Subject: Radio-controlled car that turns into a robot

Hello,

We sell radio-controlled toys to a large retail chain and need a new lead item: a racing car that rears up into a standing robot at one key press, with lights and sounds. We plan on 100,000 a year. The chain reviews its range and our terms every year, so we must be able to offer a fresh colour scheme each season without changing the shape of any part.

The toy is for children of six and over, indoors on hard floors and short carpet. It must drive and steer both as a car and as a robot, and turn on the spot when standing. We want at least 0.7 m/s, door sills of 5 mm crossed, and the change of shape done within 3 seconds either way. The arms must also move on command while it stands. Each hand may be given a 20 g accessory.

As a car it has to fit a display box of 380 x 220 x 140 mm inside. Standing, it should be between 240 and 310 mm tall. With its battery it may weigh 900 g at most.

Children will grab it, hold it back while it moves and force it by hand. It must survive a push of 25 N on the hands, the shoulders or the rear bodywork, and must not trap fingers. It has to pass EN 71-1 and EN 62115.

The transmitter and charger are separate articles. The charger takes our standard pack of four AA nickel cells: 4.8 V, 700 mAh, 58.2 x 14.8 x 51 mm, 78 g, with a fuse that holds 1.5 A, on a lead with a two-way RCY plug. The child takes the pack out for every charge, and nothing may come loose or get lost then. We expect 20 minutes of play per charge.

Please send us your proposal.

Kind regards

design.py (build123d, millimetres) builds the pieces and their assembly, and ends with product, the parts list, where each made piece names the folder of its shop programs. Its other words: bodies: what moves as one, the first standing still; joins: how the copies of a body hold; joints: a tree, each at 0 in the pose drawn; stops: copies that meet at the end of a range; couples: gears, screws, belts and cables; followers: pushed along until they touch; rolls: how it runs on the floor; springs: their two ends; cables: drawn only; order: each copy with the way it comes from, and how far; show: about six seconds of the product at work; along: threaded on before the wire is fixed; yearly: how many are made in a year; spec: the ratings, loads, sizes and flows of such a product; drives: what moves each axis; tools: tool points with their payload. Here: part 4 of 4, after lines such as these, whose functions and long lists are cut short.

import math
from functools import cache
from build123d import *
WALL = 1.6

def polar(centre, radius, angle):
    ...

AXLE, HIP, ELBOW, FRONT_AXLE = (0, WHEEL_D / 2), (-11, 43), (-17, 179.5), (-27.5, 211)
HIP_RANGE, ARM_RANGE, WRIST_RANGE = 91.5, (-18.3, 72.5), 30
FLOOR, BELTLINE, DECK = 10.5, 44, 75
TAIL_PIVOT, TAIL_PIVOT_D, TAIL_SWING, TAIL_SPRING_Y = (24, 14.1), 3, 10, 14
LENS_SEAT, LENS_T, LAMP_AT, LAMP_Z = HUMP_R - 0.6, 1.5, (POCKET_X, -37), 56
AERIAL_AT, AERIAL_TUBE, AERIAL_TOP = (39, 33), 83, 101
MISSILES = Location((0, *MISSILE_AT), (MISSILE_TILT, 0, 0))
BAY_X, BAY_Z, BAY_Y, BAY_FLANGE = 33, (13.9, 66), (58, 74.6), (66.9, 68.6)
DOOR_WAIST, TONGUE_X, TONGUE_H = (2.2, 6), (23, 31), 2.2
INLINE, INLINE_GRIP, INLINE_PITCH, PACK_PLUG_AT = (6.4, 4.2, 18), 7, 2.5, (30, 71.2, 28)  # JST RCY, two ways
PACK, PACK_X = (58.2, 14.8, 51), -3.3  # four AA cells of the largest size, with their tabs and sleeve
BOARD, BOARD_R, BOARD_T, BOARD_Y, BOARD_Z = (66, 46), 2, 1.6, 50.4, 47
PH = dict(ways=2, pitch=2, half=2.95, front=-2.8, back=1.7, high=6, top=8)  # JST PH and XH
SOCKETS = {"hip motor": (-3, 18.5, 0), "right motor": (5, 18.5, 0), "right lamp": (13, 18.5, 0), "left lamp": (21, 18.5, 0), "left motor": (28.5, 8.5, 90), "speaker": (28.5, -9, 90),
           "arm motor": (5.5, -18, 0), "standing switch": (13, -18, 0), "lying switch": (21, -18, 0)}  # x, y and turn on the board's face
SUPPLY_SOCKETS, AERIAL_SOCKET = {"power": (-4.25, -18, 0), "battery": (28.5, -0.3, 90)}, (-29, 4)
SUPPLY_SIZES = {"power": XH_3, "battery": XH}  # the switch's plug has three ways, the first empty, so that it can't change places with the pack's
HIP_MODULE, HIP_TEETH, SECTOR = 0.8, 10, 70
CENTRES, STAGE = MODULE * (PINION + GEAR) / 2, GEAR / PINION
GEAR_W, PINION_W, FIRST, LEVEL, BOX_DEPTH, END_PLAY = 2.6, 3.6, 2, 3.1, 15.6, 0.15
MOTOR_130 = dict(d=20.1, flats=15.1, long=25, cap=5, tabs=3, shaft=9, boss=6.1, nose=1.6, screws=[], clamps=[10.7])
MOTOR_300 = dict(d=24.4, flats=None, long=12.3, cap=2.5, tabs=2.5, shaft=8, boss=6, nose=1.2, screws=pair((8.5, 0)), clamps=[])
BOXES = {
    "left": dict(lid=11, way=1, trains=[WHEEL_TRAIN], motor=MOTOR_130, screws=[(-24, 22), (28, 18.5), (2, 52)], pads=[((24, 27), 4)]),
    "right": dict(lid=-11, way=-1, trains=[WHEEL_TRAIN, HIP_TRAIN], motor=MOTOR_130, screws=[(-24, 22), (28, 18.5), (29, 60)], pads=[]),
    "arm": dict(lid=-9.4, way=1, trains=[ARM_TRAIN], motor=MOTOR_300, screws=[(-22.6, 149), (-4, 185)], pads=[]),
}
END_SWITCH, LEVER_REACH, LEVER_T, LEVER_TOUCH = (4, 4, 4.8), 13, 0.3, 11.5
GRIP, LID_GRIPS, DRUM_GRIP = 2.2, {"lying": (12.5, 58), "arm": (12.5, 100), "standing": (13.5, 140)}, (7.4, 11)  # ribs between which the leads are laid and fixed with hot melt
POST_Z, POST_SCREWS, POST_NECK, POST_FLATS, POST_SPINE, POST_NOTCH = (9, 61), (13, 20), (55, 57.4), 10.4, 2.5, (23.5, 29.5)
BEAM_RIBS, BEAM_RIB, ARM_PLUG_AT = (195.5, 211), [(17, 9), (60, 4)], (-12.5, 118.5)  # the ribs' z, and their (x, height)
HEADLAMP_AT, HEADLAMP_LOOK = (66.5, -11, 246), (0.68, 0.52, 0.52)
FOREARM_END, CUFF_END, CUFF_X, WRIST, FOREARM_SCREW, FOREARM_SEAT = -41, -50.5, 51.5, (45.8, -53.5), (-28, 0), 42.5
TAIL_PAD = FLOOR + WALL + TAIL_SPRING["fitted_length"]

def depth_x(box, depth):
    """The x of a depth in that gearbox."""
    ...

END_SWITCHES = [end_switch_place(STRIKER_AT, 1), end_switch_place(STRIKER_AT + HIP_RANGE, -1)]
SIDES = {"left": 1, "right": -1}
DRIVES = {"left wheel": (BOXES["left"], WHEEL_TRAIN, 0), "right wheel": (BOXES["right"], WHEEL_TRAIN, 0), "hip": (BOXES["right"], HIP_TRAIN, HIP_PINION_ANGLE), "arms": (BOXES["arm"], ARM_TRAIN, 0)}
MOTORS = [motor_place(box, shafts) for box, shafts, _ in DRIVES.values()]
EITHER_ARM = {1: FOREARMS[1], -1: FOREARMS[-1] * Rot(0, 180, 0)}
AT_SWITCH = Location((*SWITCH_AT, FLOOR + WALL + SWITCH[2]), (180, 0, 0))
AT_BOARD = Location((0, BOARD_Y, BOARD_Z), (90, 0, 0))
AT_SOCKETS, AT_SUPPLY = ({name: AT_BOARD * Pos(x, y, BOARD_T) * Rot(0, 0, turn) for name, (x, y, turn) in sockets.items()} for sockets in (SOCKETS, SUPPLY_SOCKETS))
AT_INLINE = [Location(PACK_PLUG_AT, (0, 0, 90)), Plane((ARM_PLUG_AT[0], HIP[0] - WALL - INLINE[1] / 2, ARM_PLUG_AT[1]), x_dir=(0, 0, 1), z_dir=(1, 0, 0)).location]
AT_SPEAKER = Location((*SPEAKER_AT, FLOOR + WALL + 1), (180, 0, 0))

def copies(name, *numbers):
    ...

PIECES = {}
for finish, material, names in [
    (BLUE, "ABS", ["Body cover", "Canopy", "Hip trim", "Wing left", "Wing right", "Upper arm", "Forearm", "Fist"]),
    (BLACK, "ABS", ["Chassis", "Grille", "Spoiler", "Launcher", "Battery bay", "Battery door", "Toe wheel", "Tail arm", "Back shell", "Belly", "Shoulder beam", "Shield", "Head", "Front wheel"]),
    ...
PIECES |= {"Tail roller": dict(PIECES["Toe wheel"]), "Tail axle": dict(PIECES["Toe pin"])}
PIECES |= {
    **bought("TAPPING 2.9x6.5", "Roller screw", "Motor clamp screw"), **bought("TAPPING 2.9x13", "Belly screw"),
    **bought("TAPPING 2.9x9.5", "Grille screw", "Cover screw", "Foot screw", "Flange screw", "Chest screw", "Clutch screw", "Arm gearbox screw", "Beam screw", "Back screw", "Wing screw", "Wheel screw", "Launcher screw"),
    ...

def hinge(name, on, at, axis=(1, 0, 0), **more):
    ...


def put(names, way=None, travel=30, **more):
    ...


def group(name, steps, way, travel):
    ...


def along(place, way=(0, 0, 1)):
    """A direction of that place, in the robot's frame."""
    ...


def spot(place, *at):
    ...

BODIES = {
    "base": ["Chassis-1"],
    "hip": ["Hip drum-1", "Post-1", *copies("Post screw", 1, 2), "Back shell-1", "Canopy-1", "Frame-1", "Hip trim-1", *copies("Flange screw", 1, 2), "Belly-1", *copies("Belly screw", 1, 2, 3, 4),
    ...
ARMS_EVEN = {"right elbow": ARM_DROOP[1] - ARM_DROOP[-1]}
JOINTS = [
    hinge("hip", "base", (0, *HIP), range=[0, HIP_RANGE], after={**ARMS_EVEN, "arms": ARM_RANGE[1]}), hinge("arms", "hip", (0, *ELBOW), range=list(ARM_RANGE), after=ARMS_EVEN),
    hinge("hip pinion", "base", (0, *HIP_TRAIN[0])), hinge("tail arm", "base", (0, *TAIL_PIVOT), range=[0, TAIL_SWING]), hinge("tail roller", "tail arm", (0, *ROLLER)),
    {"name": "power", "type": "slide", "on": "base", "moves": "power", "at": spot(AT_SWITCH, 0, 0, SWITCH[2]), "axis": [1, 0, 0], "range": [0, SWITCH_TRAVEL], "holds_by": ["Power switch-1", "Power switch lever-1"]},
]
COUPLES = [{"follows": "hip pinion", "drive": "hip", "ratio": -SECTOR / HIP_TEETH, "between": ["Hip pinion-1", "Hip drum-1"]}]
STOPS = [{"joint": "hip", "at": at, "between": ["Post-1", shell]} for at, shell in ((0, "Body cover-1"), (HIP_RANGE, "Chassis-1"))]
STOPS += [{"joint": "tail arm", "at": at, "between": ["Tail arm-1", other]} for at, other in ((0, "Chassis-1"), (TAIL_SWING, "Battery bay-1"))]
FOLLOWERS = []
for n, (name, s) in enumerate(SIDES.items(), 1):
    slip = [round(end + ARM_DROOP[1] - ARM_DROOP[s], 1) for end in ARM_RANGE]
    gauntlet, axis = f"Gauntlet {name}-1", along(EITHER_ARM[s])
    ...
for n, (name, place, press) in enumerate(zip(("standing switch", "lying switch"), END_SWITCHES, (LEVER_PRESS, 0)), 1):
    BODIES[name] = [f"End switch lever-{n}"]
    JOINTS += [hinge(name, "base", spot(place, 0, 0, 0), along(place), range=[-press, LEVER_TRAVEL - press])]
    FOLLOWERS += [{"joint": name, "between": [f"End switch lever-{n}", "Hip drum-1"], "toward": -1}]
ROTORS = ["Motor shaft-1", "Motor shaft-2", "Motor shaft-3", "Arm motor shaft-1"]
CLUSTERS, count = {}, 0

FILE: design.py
for n, ((name, (box, shafts, _)), driven) in enumerate(zip(DRIVES.items(), ("Axle gear-1", "Axle gear-2", "Hip gear-1", "Axle gear-3")), 1):
    on, last = "hip" if name == "arms" else "base", "hip pinion" if name == "hip" else name
    CLUSTERS[name] = list(range(count + 1, count + len(shafts) - 1))
    count += len(shafts) - 2
    stages = [(f"{name} gear {k}", [f"Cluster gear-{c}"]) for k, c in enumerate(CLUSTERS[name], 1)] + [(f"{name} motor", [f"Pinion-{n}", ROTORS[n - 1]])]
    for (stage, parts), at in zip(stages, shafts[1:]):
        BODIES[stage] = parts
        JOINTS += [hinge(stage, on, (depth_x(box, FIRST), *at))]
        COUPLES += [{"follows": stage, "drive": last, "ratio": -STAGE, "between": [parts[0], driven]}]
        last, driven = stage, parts[0]

JOINS = [
    *[[f"{a}-{n}", f"{b}-{n}", "press"] for n in (1, 2) for a, b in (("Tyre", "Drive wheel"), ("Wheel hub", "Half axle"), ("Axle gear", "Half axle"))],
    *[[name, "Elbow shaft-1", "press"] for name in ("Axle gear-3", "Elbow hub-1", "Elbow hub-2")],
    *[[f"Pinion-{n}", rotor, "press"] for n, rotor in enumerate(ROTORS, 1)],
    ["Hip pinion-1", "Hip shaft-1", "press"], ["Tail axle-1", "Tail arm-1", "press"], ["Toe pin-1", "Body cover-1", "press"], ["Toe pin-2", "Body cover-1", "press"],
    *[row for socket, plug, count in (("Socket", "Plug", len(SOCKETS)), ("Supply socket", "Supply plug", 1), ("Switch socket", "Switch plug", 1)) for n in range(1, count + 1)
      for row in ([f"{socket}-{n}", "Board-1", "solder"], [f"{plug}-{n}", f"{socket}-{n}", "press"])],
    *[[f"Inline plug-{n}", f"Inline socket-{n}", "press"] for n in (1, 2)], ["Inline socket-2", "Frame-1", "glue"],
    ["Spoiler-1", "Body cover-1", "glue"], ["Canopy-1", "Back shell-1", "glue"], ["Hip trim-1", "Frame-1", "glue"], ["Shield-1", "Chest-1", "glue"],
    *[[insert, "Battery bay-1", "press"] for insert in copies("Door insert", 1, 2)],  # knurled and pressed in hot
    ["Door strap-1", "Battery door-1", "glue"],  # staked: the door's peg is melted over the strap's eye
    ["Speaker-1", "Chassis-1", "glue"], ["Power switch-1", "Chassis-1", "glue"],
]
for n, name in enumerate(SIDES, 1):
    JOINS += [[f"Wrist pin-{n}", f"Gauntlet {name}-1", "press"], [f"Lens {name}-1", "Body cover-1", "glue"], [f"Lamp-{n}", "Chassis-1", "glue"], [f"Missile head-{n}", "Launcher-1", "glue"],
              [f"Headlamp {name}-1", f"Wing {name}-1", "glue"], [f"End switch-{n}", "Gear lid left-1", "glue"]]

# ---- Order of assembly
UP, DOWN, FORE, AFT, LEFT, RIGHT = (0, 0, 1), (0, 0, -1), (0, -1, 0), (0, 1, 0), (1, 0, 0), (-1, 0, 0)


def motor_in(n):
    """From outside; the pinion is pressed on inside the case, with the shaft's far end backed."""
    inward, outward = along(MOTORS[n - 1]), along(MOTORS[n - 1], DOWN)
    return [put([f"Motor-{n}", ROTORS[n - 1]], outward, 35), put(f"Motor washer-{n}", outward, 10), put(f"Motor clamp screw-{n}", outward, 10), put(f"Pinion-{n}", inward, 20)]


def gears_in(name, way):
    """The pins, then the clusters from the motor's end."""
    return [put(copies("Gear pin", *CLUSTERS[name]), way), *[put(f"Cluster gear-{n}", way) for n in reversed(CLUSTERS[name])]]


def wheel_drive(n, name, way):
    return [*motor_in(n), *gears_in(f"{name} wheel", way), *group(f"{name} axle", [put(f"Half axle-{n}"), put(f"Axle gear-{n}", way, 20)], way, 70), put(f"Wheel hub-{n}", [-v for v in way], 15)]


def arm_unit(n, name, s):
    out, place = (s, 0, 0), EITHER_ARM[s]
    return group(f"{name} arm", [
        put(f"Elbow hub-{n}"), *[put(piece, out, 20) for piece in (f"Gauntlet {name}-1", f"Clutch shim-{n}", f"Clutch spring-{n}", f"Clutch washer-{n}", f"Clutch screw-{n}", f"Forearm-{n}")],
        put(f"Forearm screw-{n}", (-s, 0, 0), 20), put(f"Fist-{n}", along(place, FORE), 20), put(f"Wrist pin-{n}", along(place), 25)], out, 20)


def side_of_beam(n, name, s):
    return [put(f"Front wheel-{n}", (s, 0, 0)), put(f"Wheel washer-{n}", (-s, 0, 0), 10), put(f"Wheel screw-{n}", (-s, 0, 0), 15),
            *group(f"{name} wing", [put(f"Wing {name}-1"), put(f"Headlamp {name}-1", (s * HEADLAMP_LOOK[0], *HEADLAMP_LOOK[1:]), 15)], AFT, 50), put(copies("Wing screw", n, n + 2), FORE)]


EACH_SIDE = [(n, name, s) for n, (name, s) in enumerate(SIDES.items(), 1)]
EACH_SOCKET, MUZZLE = range(1, len(SOCKETS) + 1), along(MISSILES)
ORDER = [
    put("Chassis-1"), put(copies("Grille", 1, 2), FORE), put(copies("Grille screw", 1, 2), FORE), put("Speaker-1", UP, 40), put(["Power switch-1", "Power switch lever-1"], UP, 40),
    put("Tail spring-1", UP, 40), *group("roller", [put("Tail arm-1"), put("Tail roller-1", DOWN), put("Tail axle-1", LEFT)], UP, 50), put("Roller washer-1", UP, 40), put("Roller screw-1", UP, 40),
    *group("drive unit", [
        put("Gear case right-1"), *wheel_drive(2, "right", LEFT), *motor_in(3), *gears_in("hip", LEFT),
        *group("hip clutch", [put("Hip shaft-1"), *[put(piece, LEFT, 45) for piece in ("Hip spring-1", "Hip gear-1", "Hip pinion-1")]], LEFT, 45),
        put("Gear lid right-1", LEFT, 45), put(copies("Gearbox screw", 4, 5, 6), LEFT),
        *group("drum", [put("Hip drum-1"), put("Post-1", LEFT), put(copies("Post screw", 1, 2), LEFT)], LEFT, 30),
        *group("left gearbox", [put("Gear case left-1"), *wheel_drive(1, "left", RIGHT), put("Gear lid left-1", RIGHT), put(copies("Gearbox screw", 1, 2, 3), RIGHT),
                                *[put([f"End switch-{n}", f"End switch lever-{n}"], RIGHT, 20) for n in (1, 2)]], LEFT, 30)], UP, 60),
    put(copies("Foot screw", 1, 2, 3, 4), UP), put(copies("Lamp", 1, 2), UP, 15),
    *group("bay", [put("Battery bay-1"), put(copies("Door insert", 1, 2), AFT, 15),
                   *group("board", [put("Board-1"), put([*copies("Socket", *EACH_SOCKET), "Supply socket-1", "Switch socket-1"], FORE, 10)], FORE, 20), put(copies("Board screw", 1, 2, 3, 4), FORE)], UP, 70),
    put([*copies("Plug", *EACH_SOCKET), "Supply plug-1", "Switch plug-1"], path=[[0, -8, 0], [0, 0, 60]]),
    *group("cover", [put("Body cover-1"), put(["Lens left-1", "Lens right-1"], UP), put(copies("Toe wheel", 1, 2), FORE), put("Toe pin-1", LEFT), put("Toe pin-2", RIGHT),
                     *group("launcher", [put("Launcher-1"), put(copies("Missile can", 1, 2), along(MISSILES, DOWN)), put(copies("Can screw", 1, 2, 3, 4), MUZZLE), put(copies("Missile head", 1, 2), MUZZLE)], along(MISSILES, AFT), 30),
                     put(copies("Launcher screw", 1, 2, 3, 4), along(MISSILES, FORE), 20)], UP, 110),
    put(copies("Cover screw", 1, 2, 3, 4), DOWN, 45),
    *[step for n, name, s in EACH_SIDE for step in (*group(f"{name} wheel", [put(f"Drive wheel-{n}"), put(f"Tyre-{n}", (-s, 0, 0), 25)], (s, 0, 0), 30), put(f"Hub screw-{n}", (s, 0, 0), 20))],
    {"group": "back", "steps": [put("Back shell-1"), put("Canopy-1", AFT)]}, put("@back", path=[[0, 8, 0], [0, 0, 40]]),
    *group("frame", [put("Frame-1"), put("Hip trim-1", AFT, 10)], FORE, 40), put(copies("Flange screw", 1, 2), FORE), put("Inline socket-2", FORE, 10),
    *group("shoulders", [put("Shoulder beam-1"), *[step for side in EACH_SIDE for step in side_of_beam(*side)], put(["Head-1", *copies("Upper arm", 1, 2)], FORE), put(copies("Back screw", 1, 2, 3), AFT)], FORE, 60),
    put(copies("Beam screw", 1, 2), FORE),
    *group("arm unit", [
        put("Arm gear case-1"), put(["Arm motor-1", ROTORS[3]], LEFT), put(copies("Motor screw", 1, 2), RIGHT), put("Pinion-4", RIGHT), *gears_in("arms", RIGHT),
        *group("elbow shaft", [put("Elbow shaft-1"), put("Axle gear-3", RIGHT, 60)], RIGHT, 60), put("Arm gear lid-1", RIGHT, 60), put(copies("Gearbox screw", 7, 8), RIGHT),
        *[step for side in EACH_SIDE for step in arm_unit(*side)]], FORE, 60),
    put(copies("Arm gearbox screw", 1, 2), FORE), put("Inline plug-2", LEFT, 10),
    put("Belly-1", path=[[0, -29.5, 0], [0, 0, -10], [0, -40, -10]]), put(copies("Belly screw", 1, 2, 3, 4), FORE), put("Belly panel-1", FORE), put("Panel screw-1", FORE),
    {"group": "chest", "steps": [put("Chest-1"), put("Shield-1", FORE)]}, put("@chest", path=[[0, -25, 0], [0, 0, 90]]), put(copies("Chest screw", 1, 2), FORE),
    put("Spoiler-1", UP, 50), put("Door strap-1", AFT), put("Strap screw-1", AFT, 20),  # the strap is already staked to the door, which hangs beside the tail until it is closed
    put("Battery-1", AFT), *group("pack lead", [put("Inline socket-1"), put("Inline plug-1", UP, 12)], AFT, 20),
    put(copies("Door retainer", 1, 2), AFT, 10), put("Battery door-1", path=[[0, 0, TONGUE_H + 0.2], [0, 30, 0]]), put(copies("Door screw", 1, 2), AFT),
]


def cable(d, colour, points, leave, way):
    """Through points (x, y, z), which name their body if it is not the base. Where it crosses a joint, each side keeps the way that it had."""
    places, bodies = [Vector(p[:3]) for p in points], [(*p, "base")[3] for p in points]
    runs = [(b - a).normalized() * (one == other) for a, b, one, other in zip(places, places[1:], bodies, bodies[1:])]
    ways = [Vector(leave), *[a + b for a, b in zip(runs, runs[1:])], Vector(way)]
    return {"d": d, "finish": f"{colour} plastic", "through": [[body, [round(v, 2) for v in at], [round(v, 3) for v in w.normalized()]] for body, at, w in zip(bodies, places, ways)]}


def twin(start, route, end, apart=LEFT, bodies=("base", "base"), d=1):
    """A red and a black lead, side by side. start, end: two terminals and the way out of them. A point of the route may name its body and a way to lie apart."""
    leads = []
    for s, colour, first, last in zip((-1, 1), ("red", "black"), start[0], end[0]):
        between = [(*(Vector(p[:3]) + Vector(p[4] if len(p) > 4 else apart) * (s * 0.55 * d)), *p[3:4]) for p in route]
        leads.append(cable(d, colour, [(*first, bodies[0]), *between, (*last, bodies[1])], start[1], [-v for v in end[1]]))
    return leads


def plug_ends(name):
    """At its last two ways."""
    place, size = (AT_SOCKETS[name], PH) if name in SOCKETS else (AT_SUPPLY[name], SUPPLY_SIZES[name])
    return [spot(place, ((size["ways"] - 1) / 2 - k) * size["pitch"], 0, size["top"]) for k in (1, 0)], along(place)


def inline_ends(n, way):
    """At the back of the socket (way -1) or of the plug (way 1)."""
    return [spot(AT_INLINE[n], s * INLINE_PITCH / 2, 0, (INLINE[2] + INLINE_GRIP) * (way > 0)) for s in (-1, 1)], along(AT_INLINE[n], (0, 0, way))


def tabs(n, motor, way):
    return [spot(MOTORS[n], s * motor["d"] * 0.33, 0, 0.7 - motor["long"] - motor["tabs"]) for s in (1, -1)], way


def switch_tags(n, way):
    return [spot(END_SWITCHES[n], -END_SWITCH[0] - 1.5, y, 0) for y in (-1, 1)], way


def lamp_leads(s):
    return [(s * LAMP_AT[0] + x, LAMP_AT[1], LAMP_Z - 4) for x in (-0.7, 0.7)], (0, 1, -0.6)


def round_hip(x, radius, angle, body="base", flat=True):
    """A point of a route beside the hip's axis; the two leads lie apart round it, or one outside the other."""
    return (x, *polar(HIP, radius, angle), body, (0, *polar((0, 0), 1, angle - 90 * flat)))


def in_grip(name, *steps):
    radius, angle = LID_GRIPS[name]
    return [round_hip(BOXES["left"]["lid"] - 1, radius + step, angle) for step in steps]


def on_drum(x, y, z, apart=AFT):
    return x, HIP[0] + y, HIP[1] + z, "hip", apart


# The arm motor's lead crosses the hip along its hub, from a grip on the left lid to a grip on the drum's web. It is wound half the range one way when standing and half the other way when lying,
# so it is as long in both, and only twists. It ends in a socket on the frame, where the torso is plugged in.
WOUND = LID_GRIPS["arm"][1] - HIP_RANGE / 2
OVER_HIP = [*in_grip("arm", 7, 3, -2.5), *[round_hip(x, 7.3, LID_GRIPS["arm"][1]) for x in (8.4, 7)], *[round_hip(x, 7.3, WOUND, "hip") for x in (-3, -4.4)],
            *[on_drum(-5.9, DRUM_GRIP[0], DRUM_GRIP[1] + step) for step in (-3.4, -2, 3)], on_drum(-5.5, 6.6, POST_NOTCH[0] - 1), on_drum(-4.6, 2.6, POST_NOTCH[0] + 3.4, (0, 0.7, 0.7)),
            on_drum(-2.5, 0, POST_NOTCH[1] + 3), on_drum(-1, 0, POST_Z[1] - 1)]
# Rails: the pack gives 4.8 V through a resettable fuse (holds 1.5 A, trips at 3 A) and the power switch to the bridges and the amplifier, on leads of 0.34 mm2 and contacts of 3 A;
# a regulator makes 3.3 V, 0.1 A, for the controller and the radio. The power switch cuts everything.
# The wheel motors (0.8 A stalled) hang on the two bridges of one TB6612, the hip motor (0.8 A) and the arm motor (0.26 A) on those of a second, 1.2 A each. Each 130 motor has a resettable fuse
# of its own (holds 0.3 A, trips at 0.6 A), which cuts it off when it is blocked. The speaker hangs on a PAM8302, the lamps on two outputs of the controller, the end switches on two of its inputs.
# Each has a twin lead of 0.14 mm2 and a keyed plug. Nothing electric is fast to the cover: the aerial, a coaxial lead with its last 31 mm bare of screen, slides in its tube.
# A 100 nF capacitor across each motor's tabs is left undrawn
PACK_END = PACK_X + PACK[0] / 2 - 0.1
CABLES = [
    *twin(([(PACK_END, BAY_Y[0] + PACK[1] / 2, z) for z in (60, 61.6)], LEFT), [(29, 61.5, 57), (29.6, 59.6, 46), (29.4, 62, 38), (29.2, 65, 46), (29.2, 65.3, 55, "base", (0.7, 0.7, 0)), (29.6, 68, 60.5, "base", UP)], inline_ends(0, 1), d=1.3),
    *twin(plug_ends("battery"), [(33, 34, 44), (37, 40, 34), (35.5, 49, 21.5), (30.2, 55, 18.5), (30, 60, 18.7), (29.5, 60.6, 26), (29.4, 63, 30.5), (29.4, 65.2, 25), (30, 67.5, 18), (30, 71.2, 22, "base", AFT)], inline_ends(0, -1), d=1.3),
    *twin(plug_ends("power"), [(-4, 33.5, 26.5), (-7.5, 34, 22.5), (-13, 41.5, 17), (-32, 41, 16), (-43, 28, 22), (-44, 0, 28), (-44, -9, 28)], ([spot(AT_SWITCH, x, 0, -3.2) for x in (-4.7, 0)], UP), (0.6, 0.8, 0), d=1.3),
    *twin(plug_ends("speaker"), [(33, 32, 36), (44, 25, 25), (44.3, 5, 19)], ([spot(AT_SPEAKER, x, -8.9, -3.7) for x in (-1.5, 1.5)], (0, 1, 0.4))),
    *twin(plug_ends("left motor"), [(33, 33, 57), (48, 12, 60), (56.5, -2, 57), (57.6, -9, 54)], tabs(0, MOTOR_130, (0.15, 0.8, 0.6)), UP),
    *twin(plug_ends("right motor"), [(-2, 34, 68), (-24, 30, 66.5), (-42, 20, 70), (-47, 0, 73), (-51, -13, 71), (-54.5, -23, 65.5), (-57.4, -24.5, 57)], tabs(1, MOTOR_130, (-0.15, -0.5, 0.8)), (0.7, 0, -0.7)),
    *twin(plug_ends("hip motor"), [(-8, 36, 65.5), (-26, 38, 63), (-48, 30, 60), (-56.5, 16, 57)], tabs(2, MOTOR_130, (-0.15, 1, 0)), UP),
    *twin(plug_ends("left lamp"), [(23, 30, 66), (27, 5, 68), (27, -20, 67), (26.5, -29.5, 60), (26.5, -32, 53)], lamp_leads(1)),
    *twin(plug_ends("right lamp"), [(8, 32, 69), (-10, 26, 71), (-23, 14, 71.5), (-26, 0, 71.8), (-27, -20, 67.5), (-26.5, -29.5, 60), (-26.5, -32, 53)], lamp_leads(-1)),
    *twin(plug_ends("standing switch"), [(15.5, 34, 33), (17, 22, 45), (17, 4, 62), (15, -14, 67), (12, -23, 63.5), *in_grip("standing", 8, 3, -2.5, -3.6), round_hip(10, 8.6, 180, flat=False), round_hip(10.2, 7.2, 225, flat=False)], switch_tags(0, (1, -0.6, 0.3))),
    *twin(plug_ends("lying switch"), [(20.5, 34, 33), (21, 22, 45), (18, 8, 58), (13, 2, 62), *in_grip("lying", 7, 3, -2.5, -3.6), round_hip(10.2, 7.2, 25, flat=False)], switch_tags(1, (1, -0.2, 0.6))),
    *twin(plug_ends("arm motor"), [(9, 33.5, 32), (13, 22, 45), (14, 5, 63.5), (12.5, -8, 67.5), *OVER_HIP, (-2, -15, 108, "hip", LEFT), (-6, -19.5, 114, "hip", UP), (-14, -19.5, 117.5, "hip", UP), (-17, -16.8, ARM_PLUG_AT[1], "hip", UP)],
          inline_ends(1, -1), bodies=("base", "hip")),
    *twin(inline_ends(1, 1), [(17.5, -15, 120, "hip", UP), (21, -12.5, 126, "hip"), (24, -8, 129, "hip")], tabs(3, MOTOR_300, (0.15, 0, -1)), AFT, ("hip", "hip")),
    cable(1.1, "white", [spot(AT_BOARD, *AERIAL_SOCKET, BOARD_T + 2), (-29, 44.5, 60), (-22, 43, 69.3), (0, 38, 71.5), (20, 25, 70.5), (35, 27, 64), *[(*AERIAL_AT, z) for z in (67.5, 72, AERIAL_TUBE, AERIAL_TUBE + 3)], (AERIAL_AT[0] - 0.5, AERIAL_AT[1] + 1.5, AERIAL_TOP)], UP, (0, 0.15, 1)),
]

# ---- Control. An end switch makes 1 to 4 degrees before the post meets its stop; the hip motor then creeps for 0.3 s at 40 % (0.7 N m), which seats the post and doesn't lift the clutch.
# The arms have no switch: before the hip lies down they are driven for 0.8 s against the frame, where the forearms slip and so come even; from there they rise by time.
# Standing, the wheel motors take 0.4 s from rest to full speed and as long to stop, so that the robot doesn't tip back over its tail roller.
# ---- Ratings at the joints, from the motors' at 4.8 V (N m running and stalled, rpm) and the gearing
RATING_130, RATING_300, MESH_EFFICIENCY = (0.0007, 0.0029, 10000), (0.0006, 0.0026, 4000), 0.9
HAND = 25  # N, a child's push
HIP_SLIP, HIP_GIVES, ARM_SLIP = 1.06, 1.3, 0.14  # N m at which the hip's clutch clicks over under its motor and under a hand, and at which both forearms slip


def drive(joint, n, can, rating, stages, slip=math.inf):
    ratio = math.prod(stages)
    gain = ratio * MESH_EFFICIENCY ** len(stages)
    return {"joint": joint, "by": [can, ROTORS[n]], "rated": round(rating[0] * gain, 3), "peak": round(min(rating[1] * gain, slip), 3), "speed": round(rating[2] * 6 / ratio)}


product = {
    "name": "RC transforming car robot",
    "yearly": 100000,
    "pieces": PIECES,
    "bodies": BODIES,
    "joins": JOINS,
    "joints": JOINTS,
    "stops": STOPS,
    "couples": COUPLES,
    "followers": FOLLOWERS,
    "springs": [{"copy": "Tail spring-1", "from": ["base", [0, TAIL_SPRING_Y, FLOOR + WALL]], "to": ["tail arm", [0, TAIL_SPRING_Y, TAIL_PAD]]}],
    "drives": [drive("left wheel", 0, "Motor-1", RATING_130, [STAGE] * 3), drive("right wheel", 1, "Motor-2", RATING_130, [STAGE] * 3),
               drive("hip", 2, "Motor-3", RATING_130, [STAGE] * 4 + [SECTOR / HIP_TEETH], HIP_SLIP), drive("arms", 3, "Arm motor-1", RATING_300, [STAGE] * 4, ARM_SLIP)],
    "tools": [{"on": f"Fist-{n}", "at": spot(EITHER_ARM[s], WRIST[0] - 10, WRIST[1], 0), "payload_kg": 0.02} for n, name, s in EACH_SIDE],
    "rolls": {"along": list(FORE), "wheels": [["left wheel", "Tyre-1"], ["right wheel", "Tyre-2"], ["left toe", "Toe wheel-1"], ["right toe", "Toe wheel-2"], ["tail roller", "Tail roller-1"]]},
    "cables": CABLES,
    "order": ORDER,
    "show": [{"move": {"roll": 120, "arms": 45}, "seconds": 0.6}, {"move": {"arms": ARM_RANGE[0], "left wrist": WRIST_RANGE, "right wrist": WRIST_RANGE}, "light": True, "seconds": 0.5},
             {"move": {"arms": ARM_RANGE[1], **ARMS_EVEN}, "seconds": 0.7}, {"move": {"hip": HIP_RANGE}, "seconds": 1.7},
             {"move": {"roll": 380}, "seconds": 0.7}, {"move": {"hip": 0}, "seconds": 2}, {"move": {"arms": 0, "right elbow": 0, "left wrist": 0, "right wrist": 0}, "seconds": 0.5}],
    "spec": {"grams": 715, "volts": 4.8,
             "loads": [{"joint": "hip", "newton_metres": HIP_GIVES},  # a harder push on the torso clicks the clutch over
                       *[{"on": copy, "newtons": HAND, "way": list(way)} for copy, way in (("Wing left-1", RIGHT), ("Fist-1", LEFT), ("Spoiler-1", AFT), ("Missile can-1", DOWN), ("Body cover-1", DOWN))]]},
}
